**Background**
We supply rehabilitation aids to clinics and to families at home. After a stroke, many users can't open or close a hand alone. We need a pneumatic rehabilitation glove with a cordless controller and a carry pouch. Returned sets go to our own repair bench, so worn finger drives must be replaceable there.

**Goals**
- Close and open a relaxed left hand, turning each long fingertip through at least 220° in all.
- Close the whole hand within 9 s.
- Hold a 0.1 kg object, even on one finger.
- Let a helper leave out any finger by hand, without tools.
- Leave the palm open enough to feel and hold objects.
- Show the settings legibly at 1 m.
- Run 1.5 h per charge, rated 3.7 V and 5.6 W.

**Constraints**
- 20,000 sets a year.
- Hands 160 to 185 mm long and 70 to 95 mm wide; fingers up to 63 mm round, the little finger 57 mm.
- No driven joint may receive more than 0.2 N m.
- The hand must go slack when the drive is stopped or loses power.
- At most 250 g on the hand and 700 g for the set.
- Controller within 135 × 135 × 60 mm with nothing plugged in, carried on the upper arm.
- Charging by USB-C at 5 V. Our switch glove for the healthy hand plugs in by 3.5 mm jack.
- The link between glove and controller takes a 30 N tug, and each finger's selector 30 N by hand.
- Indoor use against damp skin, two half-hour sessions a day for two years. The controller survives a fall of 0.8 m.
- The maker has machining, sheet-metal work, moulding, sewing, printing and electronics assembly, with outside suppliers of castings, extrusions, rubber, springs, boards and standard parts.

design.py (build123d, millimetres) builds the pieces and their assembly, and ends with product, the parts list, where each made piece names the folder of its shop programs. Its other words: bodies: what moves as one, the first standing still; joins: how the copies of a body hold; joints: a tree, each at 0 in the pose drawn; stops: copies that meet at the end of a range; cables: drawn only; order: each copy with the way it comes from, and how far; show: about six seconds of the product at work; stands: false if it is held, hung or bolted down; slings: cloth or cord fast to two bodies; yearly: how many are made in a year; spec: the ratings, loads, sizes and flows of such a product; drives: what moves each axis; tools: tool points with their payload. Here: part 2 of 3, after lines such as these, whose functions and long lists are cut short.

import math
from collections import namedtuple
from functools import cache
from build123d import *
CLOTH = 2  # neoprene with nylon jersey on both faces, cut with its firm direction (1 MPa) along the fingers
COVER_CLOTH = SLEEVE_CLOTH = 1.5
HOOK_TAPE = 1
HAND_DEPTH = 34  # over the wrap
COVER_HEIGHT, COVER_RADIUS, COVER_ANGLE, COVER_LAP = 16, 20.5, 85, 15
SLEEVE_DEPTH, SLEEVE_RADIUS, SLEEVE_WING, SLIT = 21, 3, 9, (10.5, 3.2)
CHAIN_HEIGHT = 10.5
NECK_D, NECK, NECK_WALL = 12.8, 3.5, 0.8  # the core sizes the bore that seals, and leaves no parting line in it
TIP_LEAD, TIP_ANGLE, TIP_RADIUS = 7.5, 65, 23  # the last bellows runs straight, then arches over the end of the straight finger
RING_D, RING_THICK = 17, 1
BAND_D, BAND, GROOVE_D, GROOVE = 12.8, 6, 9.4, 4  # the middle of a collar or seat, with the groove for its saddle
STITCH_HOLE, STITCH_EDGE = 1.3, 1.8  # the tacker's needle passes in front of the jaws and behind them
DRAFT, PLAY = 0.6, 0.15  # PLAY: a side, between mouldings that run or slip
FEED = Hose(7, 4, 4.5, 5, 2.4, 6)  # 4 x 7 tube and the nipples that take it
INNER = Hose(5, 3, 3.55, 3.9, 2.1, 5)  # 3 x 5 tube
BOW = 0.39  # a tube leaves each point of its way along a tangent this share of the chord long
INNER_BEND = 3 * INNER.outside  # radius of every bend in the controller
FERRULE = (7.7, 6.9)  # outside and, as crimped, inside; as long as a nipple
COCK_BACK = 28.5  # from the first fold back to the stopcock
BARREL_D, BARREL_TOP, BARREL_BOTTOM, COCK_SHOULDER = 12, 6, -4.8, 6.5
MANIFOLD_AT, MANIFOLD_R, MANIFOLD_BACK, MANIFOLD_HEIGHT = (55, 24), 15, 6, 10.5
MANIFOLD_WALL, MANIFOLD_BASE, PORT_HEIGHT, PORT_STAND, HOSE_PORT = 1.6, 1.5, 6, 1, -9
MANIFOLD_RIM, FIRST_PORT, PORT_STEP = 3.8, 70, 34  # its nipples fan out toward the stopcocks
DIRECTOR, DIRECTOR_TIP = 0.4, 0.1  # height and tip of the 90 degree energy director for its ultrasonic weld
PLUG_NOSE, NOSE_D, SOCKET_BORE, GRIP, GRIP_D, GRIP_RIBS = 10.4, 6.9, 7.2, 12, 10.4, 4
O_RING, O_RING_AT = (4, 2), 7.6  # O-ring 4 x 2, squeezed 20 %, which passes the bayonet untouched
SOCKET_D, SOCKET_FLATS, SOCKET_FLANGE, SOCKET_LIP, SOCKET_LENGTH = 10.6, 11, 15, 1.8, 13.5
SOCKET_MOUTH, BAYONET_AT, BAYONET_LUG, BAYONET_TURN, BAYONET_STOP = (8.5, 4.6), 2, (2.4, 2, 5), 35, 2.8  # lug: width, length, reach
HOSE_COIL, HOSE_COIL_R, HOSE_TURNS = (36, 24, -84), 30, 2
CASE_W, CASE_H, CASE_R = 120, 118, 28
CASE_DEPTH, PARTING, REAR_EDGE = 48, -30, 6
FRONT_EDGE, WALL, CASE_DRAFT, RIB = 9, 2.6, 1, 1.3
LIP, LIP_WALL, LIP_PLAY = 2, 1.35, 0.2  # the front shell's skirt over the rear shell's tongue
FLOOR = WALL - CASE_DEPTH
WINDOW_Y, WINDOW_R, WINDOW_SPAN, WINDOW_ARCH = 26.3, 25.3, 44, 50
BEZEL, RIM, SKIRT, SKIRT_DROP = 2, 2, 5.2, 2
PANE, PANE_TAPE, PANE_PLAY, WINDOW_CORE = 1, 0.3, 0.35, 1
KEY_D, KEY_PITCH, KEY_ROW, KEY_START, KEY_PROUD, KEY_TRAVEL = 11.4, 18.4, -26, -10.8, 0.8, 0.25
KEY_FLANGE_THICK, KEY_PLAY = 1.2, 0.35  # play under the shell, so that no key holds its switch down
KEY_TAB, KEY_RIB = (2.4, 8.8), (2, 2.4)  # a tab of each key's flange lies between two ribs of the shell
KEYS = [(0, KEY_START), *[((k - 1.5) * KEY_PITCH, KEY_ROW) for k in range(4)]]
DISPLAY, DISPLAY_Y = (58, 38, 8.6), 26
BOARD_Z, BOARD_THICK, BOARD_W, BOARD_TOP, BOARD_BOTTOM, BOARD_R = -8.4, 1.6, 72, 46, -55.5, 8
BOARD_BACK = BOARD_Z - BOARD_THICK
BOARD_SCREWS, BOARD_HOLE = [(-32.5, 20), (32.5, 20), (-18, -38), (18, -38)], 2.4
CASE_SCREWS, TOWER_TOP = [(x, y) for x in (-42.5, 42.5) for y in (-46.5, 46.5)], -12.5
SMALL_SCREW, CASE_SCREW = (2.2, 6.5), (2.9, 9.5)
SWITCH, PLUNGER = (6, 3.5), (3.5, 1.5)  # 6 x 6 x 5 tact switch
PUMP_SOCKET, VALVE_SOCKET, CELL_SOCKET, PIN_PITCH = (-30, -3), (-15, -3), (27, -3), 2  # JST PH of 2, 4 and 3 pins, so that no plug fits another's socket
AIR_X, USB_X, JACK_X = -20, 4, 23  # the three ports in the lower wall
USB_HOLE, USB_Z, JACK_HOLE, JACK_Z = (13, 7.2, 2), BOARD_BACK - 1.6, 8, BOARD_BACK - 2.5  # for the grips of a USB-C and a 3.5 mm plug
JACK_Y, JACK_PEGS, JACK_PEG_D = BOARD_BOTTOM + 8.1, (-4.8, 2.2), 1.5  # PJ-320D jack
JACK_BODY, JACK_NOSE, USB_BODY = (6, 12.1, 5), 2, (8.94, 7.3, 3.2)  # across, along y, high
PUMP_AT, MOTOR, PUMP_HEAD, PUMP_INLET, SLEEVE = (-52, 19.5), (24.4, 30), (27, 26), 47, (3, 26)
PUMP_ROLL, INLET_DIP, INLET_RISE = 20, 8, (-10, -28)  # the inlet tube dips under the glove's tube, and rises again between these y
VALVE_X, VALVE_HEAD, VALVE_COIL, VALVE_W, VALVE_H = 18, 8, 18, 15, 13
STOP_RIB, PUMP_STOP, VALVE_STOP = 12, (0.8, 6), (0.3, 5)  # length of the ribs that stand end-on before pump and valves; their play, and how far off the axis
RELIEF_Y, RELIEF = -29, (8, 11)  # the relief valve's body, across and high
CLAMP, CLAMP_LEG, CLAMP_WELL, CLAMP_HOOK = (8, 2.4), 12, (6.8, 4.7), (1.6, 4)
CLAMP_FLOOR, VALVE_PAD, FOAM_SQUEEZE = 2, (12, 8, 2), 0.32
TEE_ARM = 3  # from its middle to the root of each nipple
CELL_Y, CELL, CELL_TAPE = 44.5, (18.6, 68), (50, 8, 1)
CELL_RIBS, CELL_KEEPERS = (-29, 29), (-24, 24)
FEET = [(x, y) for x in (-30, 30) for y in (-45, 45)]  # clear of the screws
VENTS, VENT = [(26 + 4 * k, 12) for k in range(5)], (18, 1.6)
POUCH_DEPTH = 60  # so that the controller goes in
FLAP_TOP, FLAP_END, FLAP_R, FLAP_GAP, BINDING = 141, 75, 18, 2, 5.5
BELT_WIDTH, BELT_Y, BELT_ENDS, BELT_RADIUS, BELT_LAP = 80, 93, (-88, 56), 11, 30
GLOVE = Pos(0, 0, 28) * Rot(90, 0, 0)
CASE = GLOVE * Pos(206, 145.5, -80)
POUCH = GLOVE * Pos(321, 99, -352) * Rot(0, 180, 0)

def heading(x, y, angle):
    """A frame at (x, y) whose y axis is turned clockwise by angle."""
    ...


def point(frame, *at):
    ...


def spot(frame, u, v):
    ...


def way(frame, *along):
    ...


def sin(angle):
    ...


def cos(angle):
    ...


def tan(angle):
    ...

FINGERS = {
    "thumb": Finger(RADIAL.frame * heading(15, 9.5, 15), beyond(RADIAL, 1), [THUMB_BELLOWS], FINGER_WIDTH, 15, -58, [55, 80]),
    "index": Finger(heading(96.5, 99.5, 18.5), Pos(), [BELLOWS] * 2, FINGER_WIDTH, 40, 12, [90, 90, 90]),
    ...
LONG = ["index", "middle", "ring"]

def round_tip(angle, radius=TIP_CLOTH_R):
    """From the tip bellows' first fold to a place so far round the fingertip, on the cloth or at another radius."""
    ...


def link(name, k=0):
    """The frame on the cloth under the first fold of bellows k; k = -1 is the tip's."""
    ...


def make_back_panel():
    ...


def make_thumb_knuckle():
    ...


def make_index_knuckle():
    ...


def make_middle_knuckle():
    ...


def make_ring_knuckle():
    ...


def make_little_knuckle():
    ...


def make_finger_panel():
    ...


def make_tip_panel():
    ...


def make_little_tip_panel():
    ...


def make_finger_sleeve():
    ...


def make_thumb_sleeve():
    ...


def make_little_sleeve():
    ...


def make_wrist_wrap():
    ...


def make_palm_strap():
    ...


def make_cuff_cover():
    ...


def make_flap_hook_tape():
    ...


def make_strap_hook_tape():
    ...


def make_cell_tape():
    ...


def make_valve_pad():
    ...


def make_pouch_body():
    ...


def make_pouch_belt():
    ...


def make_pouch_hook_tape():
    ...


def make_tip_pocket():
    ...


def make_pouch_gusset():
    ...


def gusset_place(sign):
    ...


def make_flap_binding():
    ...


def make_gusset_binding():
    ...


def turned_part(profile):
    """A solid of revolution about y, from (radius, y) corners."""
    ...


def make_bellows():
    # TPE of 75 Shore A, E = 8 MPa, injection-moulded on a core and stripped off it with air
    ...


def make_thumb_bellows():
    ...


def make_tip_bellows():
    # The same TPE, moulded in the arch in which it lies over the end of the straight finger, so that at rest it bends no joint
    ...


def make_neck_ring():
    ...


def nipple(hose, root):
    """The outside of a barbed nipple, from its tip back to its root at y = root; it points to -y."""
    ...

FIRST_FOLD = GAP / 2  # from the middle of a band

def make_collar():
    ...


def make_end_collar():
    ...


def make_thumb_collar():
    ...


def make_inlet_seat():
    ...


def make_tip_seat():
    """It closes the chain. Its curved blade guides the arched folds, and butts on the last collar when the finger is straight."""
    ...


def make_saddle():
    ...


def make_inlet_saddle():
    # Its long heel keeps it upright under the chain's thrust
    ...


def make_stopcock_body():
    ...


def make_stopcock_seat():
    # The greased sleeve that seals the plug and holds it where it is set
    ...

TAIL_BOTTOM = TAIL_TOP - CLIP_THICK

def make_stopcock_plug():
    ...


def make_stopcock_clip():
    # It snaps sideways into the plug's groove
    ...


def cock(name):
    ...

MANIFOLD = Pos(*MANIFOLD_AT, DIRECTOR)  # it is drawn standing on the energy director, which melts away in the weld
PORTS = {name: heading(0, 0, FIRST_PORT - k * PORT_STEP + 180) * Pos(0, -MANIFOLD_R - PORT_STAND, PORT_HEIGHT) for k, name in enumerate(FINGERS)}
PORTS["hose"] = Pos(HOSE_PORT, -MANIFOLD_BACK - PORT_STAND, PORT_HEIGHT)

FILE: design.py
def manifold_outline(inset):
    with BuildSketch() as sketch:
        Circle(MANIFOLD_R - inset)
        with Locations((0, inset - MANIFOLD_BACK)):
            Rectangle(3 * MANIFOLD_R, MANIFOLD_R, align=(Align.CENTER, Align.MAX), mode=Mode.SUBTRACT)
        fillet(sketch.vertices().filter_by(lambda v: v.Y < -1), max(2.6 - inset, 0.5))
    return sketch.sketch


def manifold_room():
    shape = manifold_outline(MANIFOLD_WALL)
    with BuildPart() as room:
        extrude(Pos(0, 0, MANIFOLD_BASE) * shape, amount=MANIFOLD_HEIGHT - MANIFOLD_BASE - MANIFOLD_WALL, taper=1)
    return room.part


PORT_BORE = FEED.nipple + PORT_STAND + MANIFOLD_WALL + 0.8  # from a nipple's tip into the chamber


def make_distributor():
    # One hose in, five tubes out
    shape, room = Pos(0, 0, PORT_HEIGHT) * manifold_outline(0), manifold_room()
    passage = turned_part([(r, y - FEED.nipple) for r, y in ((0, 0), (FEED.passage / 2, 0), (FEED.passage / 2, PORT_BORE), (0, PORT_BORE))])
    arm = turned_part([(0, -FEED.nipple), *nipple(FEED, 0), (FEED.shank / 2, PORT_STAND + 1), (0, PORT_STAND + 1)])
    with BuildPart() as piece:
        extrude(shape, amount=MANIFOLD_HEIGHT - PORT_HEIGHT, taper=1)
        extrude(shape, amount=MANIFOLD_BASE - PORT_HEIGHT, taper=1)
        fillet(piece.edges().group_by(Axis.Z)[-1], 1.2)
        with Locations(*PORTS.values()):
            add(arm)
            add(passage, mode=Mode.SUBTRACT)
        add(room, mode=Mode.SUBTRACT)
    return piece.part


def make_distributor_base():
    # Welded ultrasonically under the distributor, with the horn on its flat underside; its rim is sewn to the wrap
    rim, tongue, well = (manifold_outline(inset) for inset in (-MANIFOLD_RIM, MANIFOLD_WALL + 0.1, MANIFOLD_WALL + 1.3))
    weld = Pos(0, 0, MANIFOLD_BASE) * manifold_outline(MANIFOLD_WALL / 2).wire()
    with BuildPart() as piece:
        extrude(rim, amount=MANIFOLD_BASE)
        extrude(Pos(0, 0, MANIFOLD_BASE) * (tongue - well), amount=1.2)
        with BuildSketch(Plane.YZ):  # the energy director, all round under the middle of the wall
            with Locations((MANIFOLD_R - MANIFOLD_WALL / 2, MANIFOLD_BASE)):
                Trapezoid(2 * DIRECTOR + DIRECTOR_TIP, DIRECTOR, 45, align=(Align.CENTER, Align.MIN))
        sweep(path=weld)
        row = MANIFOLD_RIM - STITCH_EDGE
        with Locations(*[spot(heading(0, 0, angle), 0, MANIFOLD_R + row) for angle in (-90, FIRST_PORT - 2.5 * PORT_STEP, 90)], (0, -MANIFOLD_BACK - row)):
            Hole(STITCH_HOLE / 2)
    return piece.part


def tube(hose, start, end, through=()):
    """A tube between two nipples, given by the frames at their roots."""
    (a, b), out, into = [point(f, 0, -hose.nipple, 0) for f in (start, end)], way(start, 0, -1, 0), way(end, 0, 1, 0)
    if (end.position - start.position).cross(out).length < 1e-3:
        runs = [Edge.make_line(start.position, end.position)]
    else:
        points = [a, *map(Vector, through), b]
        ways = [out, *[((q - p).normalized() + (r - q).normalized()).normalized() for p, q, r in zip(points, points[1:], points[2:])], into]
        bows = [Edge.make_bezier(p, p + u * BOW * (q - p).length, q - v * BOW * (q - p).length, q) for p, q, u, v in zip(points, points[1:], ways, ways[1:])]
        runs = [Edge.make_line(start.position, a), *bows, Edge.make_line(b, end.position)]
    return swept(hose, runs)


def swept(hose, runs):
    with BuildPart() as piece:
        for run in runs:
            with BuildSketch(Plane(run @ 0, z_dir=run % 0)):
                Circle(hose.outside / 2)
                Circle(hose.bore / 2, mode=Mode.SUBTRACT)
            sweep(path=run)
    return piece.part


def make_short_tube():
    return tube(FEED, Pos(0, -NECK - BAND, 0), heading(0, COCK_SHOULDER - COCK_BACK, 180))


def make_feed_tube(name):
    return tube(FEED, cock(name) * Pos(0, -COCK_SHOULDER, 0), MANIFOLD * PORTS[name])


AIR_PORT = Pos(AIR_X, -CASE_H / 2 - PLAY - SOCKET_LIP, PARTING)  # the socket's mouth
HOSE_ENDS = [GLOVE * MANIFOLD * PORTS["hose"], CASE * AIR_PORT * Pos(0, -GRIP, 0)]  # the roots of its nipples


def make_ferrule():
    # Crimped over the hose's end and the barb in it
    outside, inside = (d / 2 for d in FERRULE)
    return turned_part([(inside, -0.1), (inside, -FEED.nipple), (outside, -FEED.nipple), (outside, -0.1)])


def make_hose():
    # 0.75 m long, to reach the upper arm; what is spare lies in a coil behind the wrist
    start, end = (GLOVE.inverse() * place for place in HOSE_ENDS)
    coil = [point(Pos(*HOSE_COIL) * Rot(0, 0, -90 * k), -HOSE_COIL_R, 0, -k * (FEED.outside + 2) / 4) for k in range(4 * HOSE_TURNS + 2)]
    return tube(FEED, start, end, [(45, -3, 4), (41, -19, -10), (33, -24, -36), (16, -13, -68), *coil, (90, 50, -108), (140, 44, -110), (173, 46, -110)])


def plug_passage(past=0):
    """Drafted both ways from the grip's shoulder."""
    ends = (-GRIP - FEED.nipple - past, 0, PLUG_NOSE + past)
    return turned_part([(0, ends[0]), *[(FEED.passage / 2 - 0.1 + abs(y) * tan(DRAFT), y) for y in ends], (0, ends[-1])])


def make_air_plug():
    # Twist-lock plug with a ribbed grip and two bayonet lugs
    pitch, groove, cord, shank = GRIP / GRIP_RIBS, O_RING[0] / 2, O_RING[1], SOCKET_MOUTH[0] / 2 - PLAY
    ribs = [(r, -GRIP + (k + f) * pitch) for k in range(GRIP_RIBS) for r, f in ((GRIP_D / 2 - 0.7, 0.04), (GRIP_D / 2, 0.25), (GRIP_D / 2, 0.75), (GRIP_D / 2 - 0.7, 0.96))]
    nose = [(shank, -0.05), (shank, SOCKET_MOUTH[1] - 0.3), (NOSE_D / 2, SOCKET_MOUTH[1] + 0.4), (NOSE_D / 2, O_RING_AT - 0.7 * cord), (groove, O_RING_AT - 0.65 * cord),
            (groove, O_RING_AT + 0.65 * cord), (NOSE_D / 2, O_RING_AT + 0.7 * cord), (NOSE_D / 2, PLUG_NOSE - 0.6), (NOSE_D / 2 - 0.5, PLUG_NOSE), (0, PLUG_NOSE)]
    body, passage = turned_part([(0, -GRIP - FEED.nipple), *nipple(FEED, -GRIP), *ribs, *nose]), plug_passage(1)
    width, length, reach = BAYONET_LUG
    with BuildPart() as piece:
        add(body)
        with Locations((0, BAYONET_AT + PLAY + length / 2, 0)):
            Box(width, length, 2 * reach)
        add(passage, mode=Mode.SUBTRACT)
    return piece.part


def socket_passage(past=0):
    """The bore, and the two keyways by which the plug's lugs pass the outer flange."""
    depth, tip, mouth = PLUG_NOSE + 0.6, SOCKET_LENGTH + INNER.nipple + past, SOCKET_MOUTH[0] / 2
    bore = turned_part([(0, -past), (mouth + 0.4, -past), (mouth + 0.4, 0), (mouth + 0.05, 0.5), (mouth, SOCKET_MOUTH[1]), (SOCKET_BORE / 2 + 0.03, SOCKET_MOUTH[1] + 1),
                        (SOCKET_BORE / 2 - 0.03, depth), (INNER.passage / 2, depth + 1), (INNER.passage / 2 - (tip - depth - 1) * tan(DRAFT), tip), (0, tip)])
    with BuildPart() as passage:
        add(bore)
        with Locations((0, BAYONET_AT, 0)):
            Box(BAYONET_LUG[0] + 2 * PLAY, BAYONET_AT + past, 2 * (BAYONET_LUG[2] + PLAY), align=(Align.CENTER, Align.MAX, Align.CENTER))
    return passage.part


def hexagon(flats, start, end):
    """A prism along y, with two corners on x."""
    with BuildPart() as prism:
        with BuildSketch(Plane.XZ.offset(-start)):
            RegularPolygon(flats / 2, 6, major_radius=False)
        extrude(amount=start - end)
    return prism.part


def make_air_socket():
    # Two flanges trap the case wall at the seam, a hexagon keeps it from turning, and the lugs turn into its two windows
    body, flange, inner = SOCKET_D / 2, SOCKET_FLANGE / 2, SOCKET_LIP + WALL + 2 * PLAY
    outside = turned_part([(0, 0), (body + 0.5, 0), (flange, 0.3), (flange, SOCKET_LIP - 0.05), (body, SOCKET_LIP), (body, inner), (flange, inner + 0.05), (flange, inner + 1.5),
                           (body, inner + 1.6), (body, PLUG_NOSE + 1.5), *[(r, -y) for r, y in nipple(INNER, -SOCKET_LENGTH)[::-1]], (0, SOCKET_LENGTH + INNER.nipple)])
    neck, passage = hexagon(SOCKET_FLATS, SOCKET_LIP - 0.2, inner + 0.2), socket_passage(1)
    width, length, _ = BAYONET_LUG
    start, stop = -width / 2 - PLAY, (width / 2 + BAYONET_STOP * sin(BAYONET_TURN)) / cos(BAYONET_TURN) + 0.05
    with BuildPart() as piece:
        add([outside, neck])
        add(passage, mode=Mode.SUBTRACT)
        with BuildSketch(Plane.XZ.offset(-BAYONET_AT)):
            with PolarLocations(0, 2):
                Polygon((start, 1), (stop, 1), (stop, BAYONET_STOP), (flange, BAYONET_STOP), (flange, flange), (start, flange), align=None)
        extrude(amount=-length - 2 * PLAY, mode=Mode.SUBTRACT)
    return piece.part


def make_o_ring(bore, cord):
    with BuildPart() as piece:
        Torus((bore + cord) / 2, cord / 2)
    return piece.part


# ================================================================ controller
@cache
def case_half(depth, edge, inset=0):
    """One half of the case, from the seam to a face depth away, or the room in it."""
    with BuildPart() as half:
        with BuildSketch(Plane.XY.offset(PARTING)):
            RectangleRounded(CASE_W - 2 * inset, CASE_H - 2 * inset, CASE_R - inset)
        extrude(amount=math.copysign(abs(depth) - inset, depth), taper=CASE_DRAFT)
        fillet(half.edges().group_by(Axis.Z)[-1 if depth > 0 else 0], edge - inset)
    return half.part


def front_half(inset=0):
    return case_half(-PARTING, FRONT_EDGE, inset)


def rear_half(inset=0):
    return case_half(-CASE_DEPTH - PARTING, REAR_EDGE, inset)


def window_points(grow):
    """The window's outline, grown all round: the starts, middles and ends of its arcs, for its right half."""
    half, radius, arch = WINDOW_SPAN / 2, WINDOW_R + grow, WINDOW_ARCH - grow
    lean = math.degrees(math.asin(half / (WINDOW_R + WINDOW_ARCH)))
    top = WINDOW_Y - (WINDOW_R + WINDOW_ARCH) * cos(lean) + arch
    return [(half, WINDOW_Y + radius), (half + radius, WINDOW_Y), (half - radius * sin(lean), WINDOW_Y - radius * cos(lean)), (0, top)]


def window_outline(grow):
    a, b, c, d = window_points(grow)
    left = lambda p: (-p[0], p[1])
    with BuildSketch() as sketch:
        with BuildLine():
            Line(left(a), a)
            ThreePointArc(a, b, c)
            ThreePointArc(c, d, left(c))
            ThreePointArc(left(c), left(b), left(a))
        make_face()
    return sketch.face()


@cache
def front_skin():
    """The front shell's outside: the raised rim of the window, its recess, and the holes for display and keys."""
    body = front_half()
    bezel = Solid.make_loft([(Pos(0, -SKIRT_DROP, -1.8) * window_outline(SKIRT)).outer_wire(), (Pos(0, -0.5, 0.7) * window_outline(RIM + 0.8)).outer_wire(),
                             (Pos(0, 0, BEZEL) * window_outline(RIM - 0.3)).outer_wire()])
    recess = Pos(0, 0, BEZEL - PANE - PANE_TAPE) * window_outline(PANE_PLAY)
    with BuildPart() as skin:
        add(body)
        add(bezel)
        extrude(recess, amount=BEZEL, dir=(0, 0, 1), mode=Mode.SUBTRACT)
        with BuildSketch(Plane.XY.offset(-WALL)):
            with Locations((0, DISPLAY_Y)):
                RectangleRounded(DISPLAY[0] + 1, DISPLAY[1] + 1, 1)
        extrude(amount=WALL + BEZEL, taper=-1, mode=Mode.SUBTRACT)
        with Locations(*KEYS):
            CounterSinkHole(KEY_D / 2 + 0.2, KEY_D / 2 + 0.8, WALL)
    return skin.part


@cache
def front_room():
    """The front shell's inside, cored out behind the raised window."""
    body, pocket = front_half(WALL), Pos(0, 0, -WALL - 2) * window_outline(RIM / 2)
    with BuildPart() as room:
        add(body)
        extrude(pocket, amount=2 + WINDOW_CORE, dir=(0, 0, 1), taper=3)
    return room.part


def lip(inset, height):
    with BuildPart() as body:
        with BuildSketch(Plane.XY.offset(PARTING)):
            RectangleRounded(CASE_W - 2 * inset, CASE_H - 2 * inset, CASE_R - inset)
        extrude(amount=height, taper=CASE_DRAFT)
    return body.part


def air_notch():
    return AIR_PORT * hexagon(SOCKET_FLATS + 2 * PLAY, 0, SOCKET_LIP + WALL + 1.5)


def port_holes(past=1):
    with BuildPart() as holes:
        with BuildSketch(Plane.XZ.offset(CASE_H / 2 - WALL - 1)):
            with Locations((USB_X, USB_Z)):
                RectangleRounded(*USB_HOLE)
            with Locations((JACK_X, JACK_Z)):
                Circle(JACK_HOLE / 2)
        extrude(amount=WALL + 1 + past, taper=-1)
    return holes.part


def boss(at, root, tip, diameter):
    """A drafted post between two heights."""
    with BuildPart() as post:
        with BuildSketch(Plane.XY.offset(tip)):
            with Locations(at):
                Circle(diameter / 2)
        extrude(amount=root - tip, taper=-DRAFT)
    return post.part


def pilot(at, mouth, depth, screw):
    """The hole for a thread-forming screw, with its lead-in; depth is negative for one that points down."""
    radius, step = 0.39 * screw[0], math.copysign(0.4, depth)
    with BuildPart() as hole:
        with BuildSketch(Plane.XZ):
            Polygon((0, 0), (radius + 0.3, 0), (radius, step), (radius - abs(depth) * tan(0.3), depth), (0, depth), align=None)
        revolve()
    return Pos(*at, mouth) * hole.part


def rib(x, y, span, root, tip, turn=0):
    """A drafted rib, along y unless it is turned."""
    with BuildPart() as wall:
        with BuildSketch(Plane.XY.offset(tip)):
            with Locations((x, y)):
                Rectangle(RIB, span, rotation=turn)
        extrude(amount=root - tip, taper=-DRAFT)
    return wall.part


def lying(y, z, diameter):
    """A cylinder along x."""
    with BuildPart() as body:
        with Locations((0, y, z)):
            Cylinder(diameter / 2, CASE_W, rotation=(0, 90, 0))
    return body.part


SLEEVE_D = MOTOR[0] + 2 * SLEEVE[0]
CRADLE_D = SLEEVE_D - 2 * FOAM_SQUEEZE * SLEEVE[0]
SLEEVE_RIBS, SADDLE_X = [PUMP_AT[0] + 4.5, PUMP_AT[0] + 26.5], PUMP_AT[0] + 13.5  # two ribs behind the pump, and one in front between them
CELL_Z = FLOOR + CELL_TAPE[2] + CELL[0] / 2
VALVE_TOP = PARTING + VALVE_H / 2
CLAMP_Z = VALVE_TOP + (1 - FOAM_SQUEEZE) * VALVE_PAD[2]
CLAMP_SEAT = CLAMP_Z - CLAMP_LEG
# The valves lie side by side between two tees; the first in line with their stems, the second one bend further out.
VALVE_PITCH, VALVE_RUN = TEE_ARM + INNER.nipple + INNER_BEND, INNER_BEND + INNER.nipple
VALVE_Y = PUMP_AT[1] - VALVE_RUN - VALVE_HEAD / 2  # the middle of their heads
COIL_Y = VALVE_Y - (VALVE_HEAD + VALVE_COIL) / 2
VALVE_XS, CLAMP_AT = (VALVE_X, VALVE_X + VALVE_PITCH), (VALVE_X + VALVE_PITCH / 2, COIL_Y)


def make_front_shell():
    skin, room, rebate, notch, ports = front_skin(), front_room(), lip(LIP_WALL, LIP + 0.2), air_notch(), port_holes()
    posts = [boss(at, -WALL + 0.5, TOWER_TOP, 6) for at in CASE_SCREWS] + [boss(at, WINDOW_CORE - WALL + 0.2, BOARD_Z, 4.8) for at in BOARD_SCREWS]
    pilots = [pilot(at, TOWER_TOP, -TOWER_TOP - WALL - 0.6, CASE_SCREW) for at in CASE_SCREWS] + [pilot(at, BOARD_Z, -BOARD_Z - WALL, SMALL_SCREW) for at in BOARD_SCREWS]
    root = WINDOW_CORE - WALL + 0.2
    saddle = rib(SADDLE_X, PUMP_AT[1], 22, root, PARTING + 11) - lying(PUMP_AT[1], PARTING, CRADLE_D)
    keepers = [(rib(x, (BOARD_TOP + 1 + CASE_H / 2) / 2, CASE_H / 2 - BOARD_TOP - 1, root, PARTING + LIP + 0.5) & front_half(-root)) - lying(CELL_Y, CELL_Z, CELL[0] + 0.4)
               for x in CELL_KEEPERS]  # they shut the cell into its cradle
    key_ribs = [rib(x + side * ((KEY_TAB[0] + RIB) / 2 + 0.25), y - KEY_TAB[1] + KEY_RIB[0] / 3, KEY_RIB[0], 0.2 - WALL, -WALL - KEY_RIB[1]) for x, y in KEYS for side in (-1, 1)]
    with BuildPart() as shell:
        add(skin)
        add([room, rebate, notch, ports], mode=Mode.SUBTRACT)
        add([*posts, saddle, *keepers, *key_ribs])
        add(pilots, mode=Mode.SUBTRACT)
    return shell.part


def screw_wells():
    with BuildPart() as wells:
        with BuildSketch(Plane.XY.offset(TOWER_TOP - 2)):
            with Locations(*CASE_SCREWS):
                Circle(3.1)
        extrude(amount=-CASE_DEPTH - TOWER_TOP + 1, taper=-DRAFT)
        with BuildSketch(Plane.XY.offset(TOWER_TOP - 2)):
            with Locations(*CASE_SCREWS):
                Circle(CASE_SCREW[0] / 2 + 0.15)
        extrude(amount=2)
        with BuildSketch(Plane.XY.offset(FLOOR)):  # the vents through which the pump breathes
            with Locations(*VENTS):
                SlotOverall(*VENT, rotation=90)
        extrude(amount=-WALL - 1, taper=-2)
    return wells.part


def make_rear_shell():
    # Back of the case with the cradles of pump, valves and cell
    body, room, notch, wells = rear_half(), rear_half(WALL), air_notch(), screw_wells()
    tongue = lip(LIP_WALL + LIP_PLAY, LIP)
    with BuildPart() as clear:  # the tongue is the inner half of the wall, and stops at the air socket
        with BuildSketch(Plane.XY.offset(PARTING)):
            RectangleRounded(CASE_W - 2 * WALL, CASE_H - 2 * WALL, CASE_R - WALL)
            with Locations((AIR_X, -CASE_H / 2)):
                Rectangle(SOCKET_FLANGE + 2, 4 * WALL)
        extrude(amount=LIP)
    tongue -= clear.part
    root = FLOOR - 0.5
    posts = [boss(at, root, TOWER_TOP, 9) for at in CASE_SCREWS] + [boss(CLAMP_AT, root, CLAMP_SEAT, 4.8)]
    clamp_pilot = pilot(CLAMP_AT, CLAMP_SEAT, FLOOR + 0.5 - CLAMP_SEAT, SMALL_SCREW)
    cradles = [rib(x, PUMP_AT[1], CRADLE_D + 2, root, PARTING - 3) - lying(PUMP_AT[1], PARTING, CRADLE_D) for x in SLEEVE_RIBS]
    cradles += [rib(x, CELL_Y, CELL[0] + 2.2, root, CELL_Z - 3) - lying(CELL_Y, CELL_Z, CELL[0] + 0.4) for x in CELL_RIBS]
    beds = [Pos(x, COIL_Y, PARTING) * Box(VALVE_W + 0.4, VALVE_COIL, VALVE_H) for x in VALVE_XS]
    bed_top = PARTING - VALVE_H / 2 + 2.8
    cradles += [rib(CLAMP_AT[0], COIL_Y + dy, VALVE_PITCH + VALVE_W + 3.2, root, bed_top, 90) - beds for dy in (-6.5, 6.5)]
    # Stops at both ends keep pump and valves in their cradles when the case is dropped; the running pump doesn't touch them
    pump, valve = MOTOR[1] + PUMP_HEAD[1], VALVE_HEAD + VALVE_COIL
    stops = [rib(PUMP_AT[0] + pump / 2 + end * ((pump + STOP_RIB) / 2 + PUMP_STOP[0]), PUMP_AT[1] + side * PUMP_STOP[1], STOP_RIB, root, bed_top, 90) & rear_half(WALL / 2)
             for end in (-1, 1) for side in (-1, 1)]
    stops += [rib(x + VALVE_STOP[1], VALVE_Y - VALVE_COIL / 2 + end * ((valve + STOP_RIB) / 2 + VALVE_STOP[0]), STOP_RIB, root, bed_top) for x in VALVE_XS for end in (-1, 1)]
    with BuildPart() as shell:
        add(body)
        add(room, mode=Mode.SUBTRACT)
        add([tongue, *posts, *cradles, *stops])
        add([notch, wells, clamp_pilot], mode=Mode.SUBTRACT)
    return shell.part


def make_window():
    shape = window_outline(0)
    with BuildPart() as piece:
        extrude(shape, amount=PANE, dir=(0, 0, 1))
    return piece.part


TAPE_OPENING = (DISPLAY[0] - 2, DISPLAY[1] - 2, 1)


def make_window_tape():
    # Black double-sided film that holds the window and masks all but the display
    shape = window_outline(0)
    with BuildPart() as piece:
        with BuildSketch():
            add(shape)
            with Locations((0, DISPLAY_Y)):
                RectangleRounded(*TAPE_OPENING, mode=Mode.SUBTRACT)
        extrude(amount=PANE_TAPE, dir=(0, 0, 1))
    return piece.part


KEY_FLANGE = -WALL - KEY_PLAY - KEY_FLANGE_THICK
SWITCH_TOP = BOARD_Z + SWITCH[1] + PLUNGER[1]


def make_key():
    radius = KEY_D / 2
    with BuildPart() as piece:
        with BuildSketch(Plane.XZ) as section:
            Polygon((0, KEY_PROUD), (radius - 0.05, KEY_PROUD), (radius, KEY_FLANGE + KEY_FLANGE_THICK), (radius + 1, KEY_FLANGE + KEY_FLANGE_THICK), (radius + 1, KEY_FLANGE), (radius - 1.2, KEY_FLANGE),
                    (radius - 1.3, KEY_PROUD - 1.4), (1.1, KEY_PROUD - 1.4), (1, SWITCH_TOP), (0, SWITCH_TOP), align=None)
            fillet(section.vertices().group_by(Axis.Y)[-1].sort_by(Axis.X)[-1], 0.6)
        revolve()
        with BuildSketch(Plane.XY.offset(KEY_FLANGE)):
            with Locations((0, -radius)):
                Rectangle(KEY_TAB[0], KEY_TAB[1] - radius, align=(Align.CENTER, Align.MAX))
        extrude(amount=KEY_FLANGE_THICK)
    return piece.part


def make_valve_clamp():
    # A bar over both valves, on a hollow leg that takes its screw; the hooks at its ends keep it square
    (width, thick), hook = CLAMP, (VALVE_PITCH + VALVE_W + CLAMP_HOOK[0]) / 2 + 2 * PLAY
    leg, well = boss((0, 0), 0, -CLAMP_LEG, CLAMP_WELL[0]), boss((0, 0), thick, CLAMP_FLOOR - CLAMP_LEG, CLAMP_WELL[1])
    with BuildPart() as piece:
        with BuildSketch():
            RectangleRounded(2 * hook + CLAMP_HOOK[0] + 0.2, width, 0.6)
        extrude(amount=thick)
        with BuildSketch():
            with Locations((-hook, 0), (hook, 0)):
                Rectangle(CLAMP_HOOK[0], width - 1.4)
        extrude(amount=-CLAMP_HOOK[1], taper=1)
        add(leg)
        add(well, mode=Mode.SUBTRACT)
        Hole(BOARD_HOLE / 2)
    return piece.part


BOARD = Pos(0, 0, BOARD_Z) * Rot(0, 180, 0)  # its component side faces the back of the case


def make_board():
    with BuildPart() as piece:
        with BuildSketch():
            with Locations((0, (BOARD_TOP + BOARD_BOTTOM) / 2)):
                RectangleRounded(BOARD_W, BOARD_TOP - BOARD_BOTTOM, BOARD_R)
            with Locations(*BOARD_SCREWS):
                Circle(BOARD_HOLE / 2, mode=Mode.SUBTRACT)
            with Locations(*[(-JACK_X, JACK_Y + peg) for peg in JACK_PEGS]):
                Circle(JACK_PEG_D / 2, mode=Mode.SUBTRACT)
        extrude(amount=BOARD_THICK)
    return piece.part


def make_pump_sleeve():
    # Foam round the motor, against noise
    with BuildPart() as piece:
        with BuildSketch(Plane.YZ):
            Circle(SLEEVE_D / 2)
            Circle(MOTOR[0] / 2, mode=Mode.SUBTRACT)
        extrude(amount=SLEEVE[1])
    return piece.part


# ---- bought parts of the controller
STROKE = 0.65  # width of an icon's line

@cache
def display_face():
    """The lit segments and icons."""
    with BuildSketch() as face:
        for x, y, w, h, bar in [(-22, -0.7, 7.4, 13, 1.5), (22, -0.7, 7.4, 13, 1.5), *[(x, -12.3, 5.1, 8.8, 1.05) for x in (-10.5, -4, 4, 10.5)]]:
            dx, dy = (w - bar) / 2, (h - bar) / 2
            for u, v, long, turn in [*[(0, k * dy, 2 * dx, 0) for k in (-1, 0, 1)], *[(i * dx, j * dy / 2, dy, 90) for i in (-1, 1) for j in (-1, 1)]]:
                a, b = long / 2 - 0.25, bar / 2
                with Locations((x + u, y + v)):
                    Polygon((-a, 0), (b - a, -b), (a - b, -b), (a, 0), (a - b, b), (b - a, b), align=None, rotation=turn)
        for x, y, gap in [(-22, 13.4, -90), (0, 13.4, -35), (-12.6, -0.7, -125), (12.6, -0.7, 0)]:  # pause, run, strength, period
            with Locations((x, y)):
                Circle(3.8)
                Circle(3.8 - STROKE, mode=Mode.SUBTRACT)
                Rectangle(4, 0.5, rotation=gap, align=(Align.MIN, Align.CENTER), mode=Mode.SUBTRACT)
        with Locations((-21.4, -14.2)):  # battery
            Rectangle(8.6, 4.8)
            Rectangle(8.6 - 2 * STROKE, 4.8 - 2 * STROKE, mode=Mode.SUBTRACT)
            Rectangle(5, 0.4, align=(Align.MIN, Align.CENTER), mode=Mode.SUBTRACT)
        for x, y, w, h in [(-22.8, 13.4, 0.8, 3.4), (-21.2, 13.4, 0.8, 3.4), (22, 13.4, STROKE, 6.6), (-14, -1.9, STROKE, 2), (-12.6, -1.3, STROKE, 3.2), (-11.2, -0.7, STROKE, 4.2),
                           (12.6, 0.3, STROKE, 2.6), (13.5, -0.7, 2.4, STROKE), (0, -11.4, 0.8, 0.8), (0, -13.2, 0.8, 0.8), *[(-21.4 + k * 1.8, -14.2, 0.9, 2.4) for k in (-1, 0, 1)]]:
            with Locations((x, y)):
                Rectangle(w, h)
        for x, turn in [(0.1, 0), (19.3, 0), (24.7, 180)]:  # run and mirror
            with Locations((x, 13.4)):
                RegularPolygon(2, 3, rotation=turn)
    return face.sketch


def make_display_segments():
    face = display_face()
    with BuildPart() as piece:
        with BuildSketch(Plane.XY.offset(DISPLAY[2] - 1.3)):
            Rectangle(DISPLAY[0] - 3, DISPLAY[1] - 2)
        extrude(amount=1)
        extrude(Pos(0, 0, DISPLAY[2] - 0.3) * face, amount=0.3, dir=(0, 0, 1))
    return piece.part


def make_display():
    segments = make_display_segments()
    with BuildPart() as piece:
        Box(*DISPLAY, align=(Align.CENTER, Align.CENTER, Align.MIN))
        Box(DISPLAY[0] - 3, DISPLAY[1] - 2, 2.5, align=(Align.CENTER, Align.CENTER, Align.MIN), mode=Mode.SUBTRACT)
        add(segments, mode=Mode.SUBTRACT)
    return piece.part


def make_switch():
    with BuildPart() as piece:
        Box(SWITCH[0], SWITCH[0], SWITCH[1], align=(Align.CENTER, Align.CENTER, Align.MIN))
        with Locations((0, 0, SWITCH[1])):
            Hole(PLUNGER[0] / 2 + 0.05, 1.5 + KEY_TRAVEL)
    return piece.part


def make_switch_plunger():
    with BuildPart() as piece:
        with Locations((0, 0, SWITCH[1] - 1.5)):
            Cylinder(PLUNGER[0] / 2, PLUNGER[1] + 1.5, align=(Align.CENTER, Align.CENTER, Align.MIN))
    return piece.part


def make_usb_socket():
    """It opens toward -y, at the board's edge."""
    width, length, height = USB_BODY
    with BuildPart() as piece:
        with BuildSketch(Plane.XZ):
            with Locations((0, height / 2)):
                RectangleRounded(width, height, 1.5)
        extrude(amount=-length)
        with BuildSketch(Plane.XZ):
            with Locations((0, height / 2)):
                RectangleRounded(width - 0.6, height - 0.6, 1.2)
                Rectangle(6.7, 0.7, mode=Mode.SUBTRACT)
        extrude(amount=1 - length, mode=Mode.SUBTRACT)
    return piece.part


def make_jack_socket():
    width, length, height = JACK_BODY
    with BuildPart() as piece:
        Box(width, length, height, align=(Align.CENTER, Align.CENTER, Align.MIN))
        with Locations((0, -length / 2, height / 2)):
            Cylinder(height / 2 - 0.1, 2 * JACK_NOSE, rotation=(90, 0, 0))
        with Locations(*[(0, peg, -1.2) for peg in JACK_PEGS]):
            Cylinder(JACK_PEG_D / 2 - 0.1, 1.5, align=(Align.CENTER, Align.CENTER, Align.MIN))
        with Locations((0, -length / 2 - JACK_NOSE, height / 2)):
            Cylinder(1.8, 26, rotation=(90, 0, 0), mode=Mode.SUBTRACT)
    return piece.part


def make_lead_socket(pins):
    """JST PH header."""
    length = (pins - 1) * PIN_PITCH + 3.9
    with BuildPart() as piece:
        Box(length, 4.5, 6, align=(Align.CENTER, Align.CENTER, Align.MIN))
        with Locations((0, 0, 1.5)):
            Box(length - 1, 3.5, 5, align=(Align.CENTER, Align.CENTER, Align.MIN), mode=Mode.SUBTRACT)
        with Locations((0, 2, 2.5)):  # keyway
            Box(1.2, 1, 4, align=(Align.CENTER, Align.CENTER, Align.MIN), mode=Mode.SUBTRACT)
    return piece.part


def make_lead_plug(pins):
    length = (pins - 1) * PIN_PITCH + 3.9
    with BuildPart() as piece:
        with Locations((0, 0, 1.5)):
            Box(length - 1, 3.55, 4.5, align=(Align.CENTER, Align.CENTER, Align.MIN))
        with Locations((0, 0, 6)):
            Box(length, 4.5, 1.8, align=(Align.CENTER, Align.CENTER, Align.MIN))
        with Locations((0, 1.9, 3)):  # key
            Box(1, 0.6, 3, align=(Align.CENTER, Align.CENTER, Align.MIN))
    return piece.part


PUMP = Pos(*PUMP_AT, PARTING) * Rot(PUMP_ROLL, 0, 0)
PUMP_PORTS = {"in": Pos(PUMP_INLET, -PUMP_HEAD[0] / 2), "out": heading(MOTOR[1] + PUMP_HEAD[1], 0, -90)}
VALVE_PORTS = {"common": heading(0, VALVE_W / 2, 180), "head": heading(-VALVE_HEAD / 2, 0, 90), "coil": heading(VALVE_HEAD / 2 + VALVE_COIL, 0, -90)}
TEE_PORTS = {"left": heading(-TEE_ARM, 0, 90), "right": heading(TEE_ARM, 0, -90), "stem": Pos(0, -TEE_ARM)}
RELIEF_PORTS = {"in": heading(0, RELIEF[0] / 2, 180), "out": Pos(0, -RELIEF[0] / 2)}
# Without current a valve joins its common port to the one at its coil, and with current to the one at its head.
GLOVE_VALVE = Pos(VALVE_XS[0], VALVE_Y, PARTING) * Rot(0, 0, -90) * Rot(180, 0, 0)
ROOM_VALVE = Pos(VALVE_XS[1], VALVE_Y, PARTING) * Rot(0, 0, -90)
PRESSURE_TEE = Pos(VALVE_X, PUMP_AT[1], PARTING)
SUCTION_TEE = Pos(VALVE_X, COIL_Y - VALVE_COIL / 2 - VALVE_RUN, PARTING) * Rot(180, 0, 0)
RELIEF_VALVE = Pos(AIR_X, RELIEF_Y, PARTING)


def small_nipple(sunk):
    """A 3 mm nipple and its bore, both running sunk into the part that carries it."""
    return (turned_part([(0, -INNER.nipple), *nipple(INNER, 0), (INNER.shank / 2, sunk), (0, sunk)]),
            turned_part([(0, -INNER.nipple), (INNER.passage / 2, -INNER.nipple), (INNER.passage / 2, sunk), (0, sunk)]))


def make_pump_motor():
    with BuildPart() as piece:
        with BuildSketch(Plane.YZ):
            Circle(MOTOR[0] / 2)
        extrude(amount=MOTOR[1])
        chamfer(piece.edges().group_by(Axis.X)[0], 0.6)
        with BuildSketch(Plane.YZ):  # bush and the two tags
            Circle(3.2)
            with Locations((-5, 7), (5, 7)):
                Rectangle(0.5, 2)
        extrude(amount=-1.8)
    return piece.part


def make_pump_head():
    """Crank housing, three-cup diaphragm block and port head, held by three long screws."""
    outside, bore = small_nipple(2)
    with BuildPart() as piece:
        with BuildSketch(Plane.YZ.offset(MOTOR[1])):
            Circle(PUMP_HEAD[0] / 2)
        extrude(amount=PUMP_HEAD[1])
        for joint in (8, 13):
            with BuildSketch(Plane.YZ.offset(MOTOR[1] + joint)):
                Circle(PUMP_HEAD[0])
                Circle(PUMP_HEAD[0] / 2 - 0.4, mode=Mode.SUBTRACT)
            extrude(amount=0.6, mode=Mode.SUBTRACT)
        with BuildSketch(Plane.YZ.offset(MOTOR[1] + PUMP_HEAD[1])):
            with PolarLocations(10.8, 3):
                Circle(1.8)
        extrude(amount=1.3)
        with Locations(*PUMP_PORTS.values()):
            add(outside)
            add(bore, mode=Mode.SUBTRACT)
    return piece.part


def make_valve():
    outside, bore = small_nipple(1)
    with BuildPart() as piece:
        Box(VALVE_HEAD, VALVE_W, VALVE_H)
        with Locations(((VALVE_HEAD + VALVE_COIL) / 2, 0)):  # steel yoke round the coil
            Box(VALVE_COIL, VALVE_W, VALVE_H)
            Box(VALVE_COIL - 3, VALVE_W, VALVE_H - 2.4, mode=Mode.SUBTRACT)
            Cylinder(VALVE_H / 2 - 1, VALVE_COIL - 3, rotation=(0, 90, 0))
        with Locations(*VALVE_PORTS.values()):
            add(outside)
            add(bore, mode=Mode.SUBTRACT)
    return piece.part


def make_tee():
    outside, bore = small_nipple(TEE_ARM)
    with BuildPart() as piece:
        Box(2 * TEE_ARM, 2 * TEE_ARM, INNER.outside)
        with Locations(*TEE_PORTS.values()):
            add(outside)
        with Locations(*TEE_PORTS.values()):
            add(bore, mode=Mode.SUBTRACT)
    return piece.part


def make_relief_valve():
    """The air runs straight through; under the cap a spring holds a ball on its seat."""
    (outside, bore), (across, high) = small_nipple(RELIEF[0] / 2), RELIEF
    with BuildPart() as piece:
        with BuildSketch(Plane.XZ):
            Polygon((0, -across / 2), (across / 2, -across / 2), (across / 2, high - 3), (across / 2 + 0.6, high - 3), (across / 2 + 0.6, high), (1, high), (1, high - 2),
                    (0, high - 2), align=None)
        revolve()
        with Locations(*RELIEF_PORTS.values()):
            add(outside)
        with Locations(*RELIEF_PORTS.values()):
            add(bore, mode=Mode.SUBTRACT)
    return piece.part


def bent_tube(start, end, *corners):
    """A 3 x 5 tube between the roots of two nipples: straight runs, and a true bend at each corner."""
    way_points = [start.position, *map(Vector, corners), end.position]
    runs, reached = [], way_points[0]
    for before, corner, after in zip(way_points, way_points[1:], way_points[2:]):
        into, out = (corner - before).normalized(), (after - corner).normalized()
        back = INNER_BEND * tan(into.get_angle(out) / 2)
        runs += [Edge.make_line(reached, corner - into * back), Edge.make_tangent_arc(corner - into * back, into, corner + out * back)]
        reached = corner + out * back
    return swept(INNER, [*runs, Edge.make_line(reached, way_points[-1])])


def make_inlet_tube():
    start, low = PUMP * PUMP_PORTS["in"], PARTING - INLET_DIP
    dip = point(start, 0, (low - start.position.Z) / sin(PUMP_ROLL), 0)
    return bent_tube(start, SUCTION_TEE * TEE_PORTS["left"], dip, (dip.X, INLET_RISE[0], low), (dip.X, INLET_RISE[1], PARTING), (dip.X, SUCTION_TEE.position.Y, PARTING))


def make_outlet_tube():
    return bent_tube(PUMP * PUMP_PORTS["out"], PRESSURE_TEE * TEE_PORTS["left"])


def make_valve_tube():
    """From a tee's stem to the first valve; about its tee."""
    return bent_tube(TEE_PORTS["stem"], Pos(0, -VALVE_RUN))


def make_bridge_tube():
    """From a tee's arm to the second valve; about its tee."""
    return bent_tube(TEE_PORTS["right"], Pos(VALVE_PITCH, -VALVE_RUN), (VALVE_PITCH, 0))


def make_glove_tube():
    return bent_tube(GLOVE_VALVE * VALVE_PORTS["common"], RELIEF_VALVE * RELIEF_PORTS["in"], (AIR_X, VALVE_Y, PARTING))


def make_socket_tube():
    return bent_tube(RELIEF_VALVE * RELIEF_PORTS["out"], AIR_PORT * Pos(0, SOCKET_LENGTH))


def make_cell():
    with BuildPart() as piece:
        Cylinder(CELL[0] / 2, CELL[1], rotation=(0, 90, 0))
        fillet(piece.edges().filter_by(GeomType.CIRCLE), 1)
    return piece.part


def make_screw(diameter, length):
    head, height = 1.9 * diameter, 0.83 * diameter
    with BuildPart() as piece:
        with BuildSketch(Plane.XZ):
            Polygon((0, -length), (0.1 * diameter, -length), (diameter / 2, 0.8 * diameter - length), (diameter / 2, 0), (head / 2, 0), (head / 2, 0.58 * height),
                    (0.33 * head, height), (0, height), align=None)
        revolve()
        with BuildSketch(Plane.XY.offset(height)):
            with PolarLocations(0, 2, angular_range=180):
                Rectangle(0.5 * head, 0.2 * diameter)
        extrude(amount=-height / 2, mode=Mode.SUBTRACT)
    return piece.part


def make_foot():
    with BuildPart() as piece:
        Cone(4.2, 5, 3, align=(Align.CENTER, Align.CENTER, Align.MAX))
    return piece.part


# ================================================================ assembly
AXIS = Pos(0, 0, CHAIN_HEIGHT)
ALONG_Y = Rot(-90, 0, 0)  # turns a piece's z onto y
UNDER = Rot(0, 180, 0)
BELT = POUCH * Pos(0, BELT_Y, 0) * UNDER * Rot(0, 0, 180)
JOINTS = [(name, k) for name, finger in FINGERS.items() for k in range(len(finger.bends))]
STRAIGHT = [(name, k) for name, finger in FINGERS.items() for k in range(len(finger.straight))]
WIDE = [name for name in FINGERS if name != "little"]


def last_fold(name, k):
    straight = FINGERS[name].straight
    return link(name, k) * (Pos(0, straight[k], 0) if k < len(straight) else round_tip(TIP_ANGLE))


def hub(name, k):
    """The middle of the band behind bellows k; k = -1 is the inlet's."""
    return (link(name) * Pos(0, -FIRST_FOLD, 0) if k < 0 else last_fold(name, k) * Pos(0, FIRST_FOLD, 0)) * AXIS


def sleeve_place(name):
    return link(name, -1) * Pos(0, 0, -CLOTH - SLEEVE_DEPTH) * UNDER


if __name__ == "__main__":
    bellows, tip_bellows, ring, collar, inlet, tip = make_bellows(), make_tip_bellows(), make_neck_ring(), make_collar(), make_inlet_seat(), make_tip_seat()
    end_collar, saddle, inlet_saddle = make_end_collar(), make_saddle(), make_inlet_saddle()
    finger_back, tip_back, finger_sleeve, pocket = make_finger_panel(), make_tip_panel(), make_finger_sleeve(), make_tip_pocket()
    cock_body, cock_plug, cock_clip, cock_seat = make_stopcock_body(), make_stopcock_plug(), make_stopcock_clip(), make_stopcock_seat()
    key, switch, plunger, valve, tee, foot = make_key(), make_switch(), make_switch_plunger(), make_valve(), make_tee(), make_foot()
    small_screw, case_screw = make_screw(*SMALL_SCREW), make_screw(*CASE_SCREW)
    short_tube, valve_tube, bridge_tube, ferrule, valve_pad = make_short_tube(), make_valve_tube(), make_bridge_tube(), make_ferrule(), make_valve_pad()
    gusset, gusset_binding, pouch_tape = make_pouch_gusset(), make_gusset_binding(), make_pouch_hook_tape()
    assembly = Compound(children=[
        GLOVE * make_wrist_wrap(),  # Wrist wrap-1
        GLOVE * make_back_panel(),  # Back panel-1
        GLOVE * FINGERS["thumb"].slope * make_thumb_knuckle(),  # Thumb knuckle-1
        GLOVE * make_index_knuckle(),  # Index knuckle-1
        GLOVE * make_middle_knuckle(),  # Middle knuckle-1
        GLOVE * make_ring_knuckle(),  # Ring knuckle-1
        GLOVE * FINGERS["little"].slope * make_little_knuckle(),  # Little knuckle-1
        *[GLOVE * link(name, 1) * finger_back for name in LONG],  # Finger panel
        *[GLOVE * link(name, -1) * tip_back for name in WIDE],  # Tip panel
        GLOVE * link("little", -1) * make_little_tip_panel(),  # Little tip panel-1
        *[GLOVE * sleeve_place(name) * finger_sleeve for name in LONG],  # Finger sleeve
        GLOVE * sleeve_place("thumb") * make_thumb_sleeve(),  # Thumb sleeve-1
        GLOVE * sleeve_place("little") * make_little_sleeve(),  # Little sleeve-1
        *[GLOVE * sleeve_place(name) * pocket for name in LONG],  # Tip pocket
        GLOVE * Pos(0, 0, HOOK_TAPE + CLOTH) * make_palm_strap(),  # Palm strap-1
        GLOVE * Pos(0, 0, HOOK_TAPE) * heading(105.5, 74, -60) * make_strap_hook_tape(),  # Strap hook tape-1
        GLOVE * Pos(60, 24, -HAND_DEPTH) * make_flap_hook_tape(),  # Flap hook tape-1
        GLOVE * Pos(0, 0, COVER_HEIGHT) * make_cuff_cover(),  # Cuff cover-1
        GLOVE * link("thumb") * AXIS * make_thumb_bellows(),  # Thumb bellows-1
        *[GLOVE * link(name, k) * AXIS * bellows for name, k in STRAIGHT[1:]],  # Bellows
        *[GLOVE * link(name, -1) * AXIS * tip_bellows for name in FINGERS],  # Tip bellows
        *[GLOVE * end * AXIS * ALONG_Y * ring for name, k in JOINTS for end in (link(name, k) * Pos(0, -RING_THICK, 0), last_fold(name, k))],  # Neck ring
        *[GLOVE * hub(name, 0) * collar for name in LONG],  # Collar
        *[GLOVE * hub(name, len(FINGERS[name].straight) - 1) * end_collar for name in (*LONG, "little")],  # End collar
        GLOVE * hub("thumb", 0) * make_thumb_collar(),  # Thumb collar-1
        *[GLOVE * hub(name, -1) * inlet for name in FINGERS],  # Inlet seat
        *[GLOVE * hub(name, len(FINGERS[name].straight)) * Rot(0, 0, 180) * tip for name in FINGERS],  # Tip seat
        *[GLOVE * hub(name, -1) * inlet_saddle for name in FINGERS],  # Inlet saddle
        *[GLOVE * hub(name, k) * saddle for name, k in JOINTS],  # Saddle
        *[GLOVE * link(name) * AXIS * short_tube for name in FINGERS],  # Short tube
        *[GLOVE * cock(name) * cock_body for name in FINGERS],  # Stopcock body
        *[GLOVE * cock(name) * cock_plug for name in FINGERS],  # Stopcock plug
        *[GLOVE * cock(name) * cock_seat for name in FINGERS],  # Stopcock seat
        *[GLOVE * cock(name) * Pos(0, 0, TAIL_BOTTOM) * cock_clip for name in FINGERS],  # Stopcock clip
        GLOVE * make_feed_tube("thumb"),  # Thumb tube-1
        GLOVE * make_feed_tube("index"),  # Index tube-1
        GLOVE * make_feed_tube("middle"),  # Middle tube-1
        GLOVE * make_feed_tube("ring"),  # Ring tube-1
        GLOVE * make_feed_tube("little"),  # Little tube-1
        GLOVE * MANIFOLD * make_distributor(),  # Distributor-1
        GLOVE * Pos(*MANIFOLD_AT) * make_distributor_base(),  # Distributor base-1
        GLOVE * make_hose(),  # Hose-1
        *[end * ferrule for end in HOSE_ENDS],  # Ferrule
        CASE * AIR_PORT * Rot(0, BAYONET_TURN, 0) * make_air_plug(),  # Air plug-1
        CASE * AIR_PORT * Pos(0, O_RING_AT, 0) * ALONG_Y * make_o_ring(*O_RING),  # O-ring-1
        CASE * AIR_PORT * make_air_socket(),  # Air socket-1
        CASE * make_front_shell(),  # Front shell-1
        CASE * make_rear_shell(),  # Rear shell-1
        CASE * Pos(0, 0, BEZEL - PANE) * make_window(),  # Window-1
        CASE * Pos(0, 0, BEZEL - PANE - PANE_TAPE) * make_window_tape(),  # Window tape-1
        *[CASE * Pos(*at) * key for at in KEYS],  # Key
        CASE * BOARD * make_board(),  # Board-1
        CASE * Pos(0, DISPLAY_Y, BOARD_Z) * make_display(),  # Display-1
        CASE * Pos(0, DISPLAY_Y, BOARD_Z) * make_display_segments(),  # Display segments-1
        *[CASE * Pos(*at, BOARD_Z) * switch for at in KEYS],  # Switch
        *[CASE * Pos(*at, BOARD_Z) * plunger for at in KEYS],  # Switch plunger
        CASE * Pos(*PUMP_SOCKET, BOARD_BACK) * UNDER * make_lead_socket(2),  # Lead socket-1
        CASE * Pos(*PUMP_SOCKET, BOARD_BACK) * UNDER * make_lead_plug(2),  # Lead plug-1
        CASE * Pos(*VALVE_SOCKET, BOARD_BACK) * UNDER * make_lead_socket(4),  # Valve socket-1
        CASE * Pos(*VALVE_SOCKET, BOARD_BACK) * UNDER * make_lead_plug(4),  # Valve plug-1
        CASE * Pos(*CELL_SOCKET, BOARD_BACK) * UNDER * make_lead_socket(3),  # Cell socket-1
        CASE * Pos(*CELL_SOCKET, BOARD_BACK) * UNDER * make_lead_plug(3),  # Cell plug-1
        CASE * Pos(USB_X, BOARD_BOTTOM, BOARD_BACK) * UNDER * make_usb_socket(),  # USB socket-1
        CASE * Pos(JACK_X, JACK_Y, BOARD_BACK) * UNDER * make_jack_socket(),  # Jack socket-1
        CASE * PUMP * make_pump_motor(),  # Pump motor-1
        CASE * PUMP * make_pump_head(),  # Pump head-1
        CASE * PUMP * Pos(2, 0, 0) * make_pump_sleeve(),  # Pump sleeve-1
        *[CASE * place * valve for place in (GLOVE_VALVE, ROOM_VALVE)],  # Valve
        CASE * Pos(*CLAMP_AT, CLAMP_Z) * make_valve_clamp(),  # Valve clamp-1
        *[CASE * Pos(x, COIL_Y, CLAMP_Z) * valve_pad for x in VALVE_XS],  # Valve pad
        *[CASE * place * tee for place in (PRESSURE_TEE, SUCTION_TEE)],  # Tee
        CASE * RELIEF_VALVE * make_relief_valve(),  # Relief valve-1
        CASE * make_inlet_tube(),  # Inlet tube-1
        CASE * make_outlet_tube(),  # Outlet tube-1
        *[CASE * place * valve_tube for place in (PRESSURE_TEE, SUCTION_TEE)],  # Valve tube
        *[CASE * place * bridge_tube for place in (PRESSURE_TEE, SUCTION_TEE)],  # Bridge tube
        CASE * make_glove_tube(),  # Glove tube-1
        CASE * make_socket_tube(),  # Socket tube-1
        CASE * Pos(0, CELL_Y, CELL_Z) * make_cell(),  # Cell-1
        CASE * Pos(0, CELL_Y, FLOOR + CELL_TAPE[2]) * make_cell_tape(),  # Cell tape-1
        *[CASE * Pos(*at, BOARD_BACK) * UNDER * small_screw for at in BOARD_SCREWS],  # Small screw
        CASE * Pos(*CLAMP_AT, CLAMP_SEAT + CLAMP_FLOOR) * small_screw,  # Small screw-5
        *[CASE * Pos(*at, TOWER_TOP - 2) * UNDER * case_screw for at in CASE_SCREWS],  # Case screw
        *[CASE * Pos(*at, -CASE_DEPTH) * foot for at in FEET],  # Foot
        POUCH * make_pouch_body(),  # Pouch body-1
        *[POUCH * gusset_place(sign) * gusset for sign in (-1, 1)],  # Pouch gusset
        *[POUCH * place * gusset_binding for place in (Pos(0, 0, -POUCH_DEPTH) * UNDER, Pos())],  # Gusset binding
        POUCH * make_flap_binding(),  # Flap binding-1
        POUCH * Pos(0, FLAP_END + 22, -POUCH_DEPTH) * pouch_tape,  # Pouch hook tape-1
        BELT * Pos(sum(BELT_ENDS) / 2, 0, -2 * (BELT_RADIUS + COVER_CLOTH)) * Rot(0, 0, 90) * pouch_tape,  # Pouch hook tape-2
        BELT * make_pouch_belt(),  # Pouch belt-1
    ])

# ================================================================ product
BLUE, BLACK_CLOTH, POUCH_BLUE = "#12429f fabric", "#25242b fabric", "#0548c8 fabric"
BLACK_PLASTIC, BLACK_RUBBER, WHITE_PLASTIC = "#1b1a20 plastic", "#1d1c22 rubber", "#f3f3f1 plastic"


def made(material, finish, *names):
    return {name: {"folder": name.lower().replace(" ", "_"), "material": material, "finish": finish} for name in names}


def tubes(hose, finish, *names):
    return {name: {"bought": f"silicone tube {hose.bore} x {hose.outside}, cut to length", "material": "silicone", "finish": finish, "tube": hose.outside} for name in names}


def copies(piece, count):
    return [f"{piece}-{k + 1}" for k in range(count)]


def xyz(vector):
    return [round(v, 3) for v in vector]


PUMP_UNIT = "diaphragm air pump 3.7 V 4.4 W, size 370 motor, 2.5 L/min, stalls at +110 and -45 kPa"
DISPLAY_UNIT = "white LED segment display module, 6 digits and icons, common cathode, 3 V"
SWITCH_UNIT = "tact switch 6 x 6 x 5, 12 V 50 mA"
PIECES = {
    # Panels, sleeves, strap, wrap and pouch are all cloth-faced neoprene; each is listed by its core or by its face
    **made("rubber CR", BLUE, "Back panel", "Thumb knuckle", "Index knuckle", "Middle knuckle", "Ring knuckle", "Little knuckle", "Finger panel", "Tip panel", "Little tip panel"),
    **made("fabric", BLUE, "Finger sleeve", "Thumb sleeve", "Little sleeve", "Tip pocket", "Palm strap"),
    **made("fabric", BLACK_CLOTH, "Wrist wrap", "Strap hook tape", "Flap hook tape", "Pouch hook tape"),
    **made("fabric", "#2e2d35 fabric", "Cuff cover"),
    **made("TPE", BLACK_RUBBER, "Bellows", "Thumb bellows", "Tip bellows"),
    **made("acetal (POM)", "#a9a9b2 plastic", "Neck ring"),
    **made("ABS", BLACK_PLASTIC, "Collar", "End collar", "Thumb collar", "Inlet seat", "Tip seat", "Distributor", "Distributor base", "Valve clamp"),
    **made("acetal (POM)", BLACK_PLASTIC, "Saddle", "Inlet saddle"),
    **made("PP", WHITE_PLASTIC, "Stopcock body"),
    **made("TPE", "#ececea rubber", "Stopcock seat"),
    **made("acetal (POM)", WHITE_PLASTIC, "Stopcock plug", "Stopcock clip", "Air plug", "Air socket"),
    **made("ABS", WHITE_PLASTIC, "Front shell", "Rear shell", "Key"),
    **made("PC", "#383838 clear", "Window"),
    **made("PET", "#050505 plastic", "Window tape"),
    **made("FR4", "green", "Board"),
    **made("foam", "dark grey foam", "Pump sleeve", "Cell tape", "Valve pad"),
    **made("fabric", POUCH_BLUE, "Pouch body", "Pouch gusset"),
    **made("fabric", "#0e0e12 fabric", "Pouch belt"),
    **tubes(FEED, BLACK_RUBBER, "Short tube", "Thumb tube", "Index tube", "Middle tube", "Ring tube", "Little tube", "Hose"),
    **tubes(INNER, "#e4e4dc rubber", "Inlet tube", "Outlet tube", "Valve tube", "Bridge tube", "Glove tube", "Socket tube"),
    **{name: {"bought": "binding tape 16 mm, folded", "material": "fabric", "finish": "#0e0e12 fabric"} for name in ("Flap binding", "Gusset binding")},
    "O-ring": {"bought": "ORING 4x2", "material": "rubber NBR"},
    "Display": {"bought": DISPLAY_UNIT, "material": "PC", "finish": "#050505 plastic", "grams": 11},
    "Display segments": {"bought": DISPLAY_UNIT, "material": "PC", "finish": "white plastic", "grams": 2},
    "Switch": {"bought": SWITCH_UNIT, "material": "PA6", "finish": "black plastic", "grams": 0.25},
    "Switch plunger": {"bought": SWITCH_UNIT, "material": "PA6", "finish": "black plastic", "grams": 0.04},
    "Lead socket": {"bought": "JST PH header B2B-PH-K, 2 A", "material": "PA6", "finish": "white plastic"},
    "Lead plug": {"bought": "JST PH plug PHR-2, 2 A", "material": "PA6", "finish": "white plastic"},
    "Valve socket": {"bought": "JST PH header B4B-PH-K, 2 A", "material": "PA6", "finish": "white plastic"},
    "Valve plug": {"bought": "JST PH plug PHR-4, 2 A", "material": "PA6", "finish": "white plastic"},
    "Cell socket": {"bought": "JST PH header B3B-PH-K, 2 A", "material": "PA6", "finish": "white plastic"},
    "Cell plug": {"bought": "JST PH plug PHR-3, 2 A", "material": "PA6", "finish": "white plastic"},
    "USB socket": {"bought": "USB-C socket, 16 pins, for the board's edge", "material": "stainless steel 304", "finish": "stainless steel", "grams": 1},
    "Jack socket": {"bought": "3.5 mm jack socket PJ-320D", "material": "PA6", "finish": "black plastic", "grams": 1},
    "Pump motor": {"bought": PUMP_UNIT, "material": "steel", "finish": "zinc steel", "grams": 46},
    "Pump head": {"bought": PUMP_UNIT, "material": "ABS", "finish": "#ece8d8 plastic", "grams": 16},
    "Valve": {"bought": "three-way solenoid air valve 3.7 V 0.7 W, 120 kPa", "material": "steel", "finish": "zinc steel", "grams": 15},
    "Tee": {"bought": "barbed tee for 3 mm tube", "material": "PP", "finish": "white plastic"},
    "Relief valve": {"bought": "in-line relief valve 85 kPa for 3 mm tube", "material": "acetal (POM)", "finish": "white plastic", "grams": 1.5},
    "Ferrule": {"bought": "crimp ferrule for 7 mm hose", "material": "stainless steel 304", "finish": "stainless steel"},
    "Cell": {"bought": "18650 lithium-ion cell 3.7 V 3400 mAh with protection board and thermistor", "material": "steel", "finish": "blue plastic", "grams": 50},
    "Small screw": {"bought": "TAPPING 2.2x6.5"},
    "Case screw": {"bought": "TAPPING 2.9x9.5"},
    "Foot": {"bought": "FOOT 10x3"},
}
OUT, UP = way(GLOVE, 0, 0, 1), way(GLOVE, 0, 1, 0)  # out of the back of the hand and of the controller's face; toward the fingertips


def put(names, source=None, travel=30):
    step = {"put": [names] if isinstance(names, str) else list(names)}
    return step if source is None else {**step, "from": xyz(source.normalized()), "travel": travel}


BODIES, JOINS, HINGES, STOPS, SLINGS, DRIVES, TOOLS, FLOWS = {"frame": ["Wrist wrap-1"]}, [], [], [], [], [], [], []
SEWING, TACKING, CHAINS, VALVES = [], [], [], []

# A bellows of 15 mm effective bore pushes with 12.4 N at 70 kPa. Only the back takes that thrust, so the couple's arm is the 11.5 mm from the chain to the middle of the cloth.
# The drives are rated at 45 degrees, where the stretched folds take FOLD_FORCE of it. At 90 degrees a knuckle has 0.07 N m left, and 0.10 at the relief valve's 85 kPa.
# The back has to stretch 11 mm over a bent joint, so no tape ties it; over a knuckle that doesn't yield it stretches 6 mm. Suction of 35 kPa opens with 0.10 N m or more.
# At 85 kPa the wall stretches 12 % round; it bears 180 kPa without ballooning, and the pump's full suction without caving in.
EFFECTIVE_BORE, WORKING_KPA, RELIEF_KPA = 15, 70, 85
THRUST_PER_KPA, ARM = math.pi / 4 * EFFECTIVE_BORE**2 / 1000, (CHAIN_HEIGHT + CLOTH / 2) / 1000
FOLD_FORCE = {"Bellows": 2.8, "Thumb bellows": 3.4, "Tip bellows": 3.7}
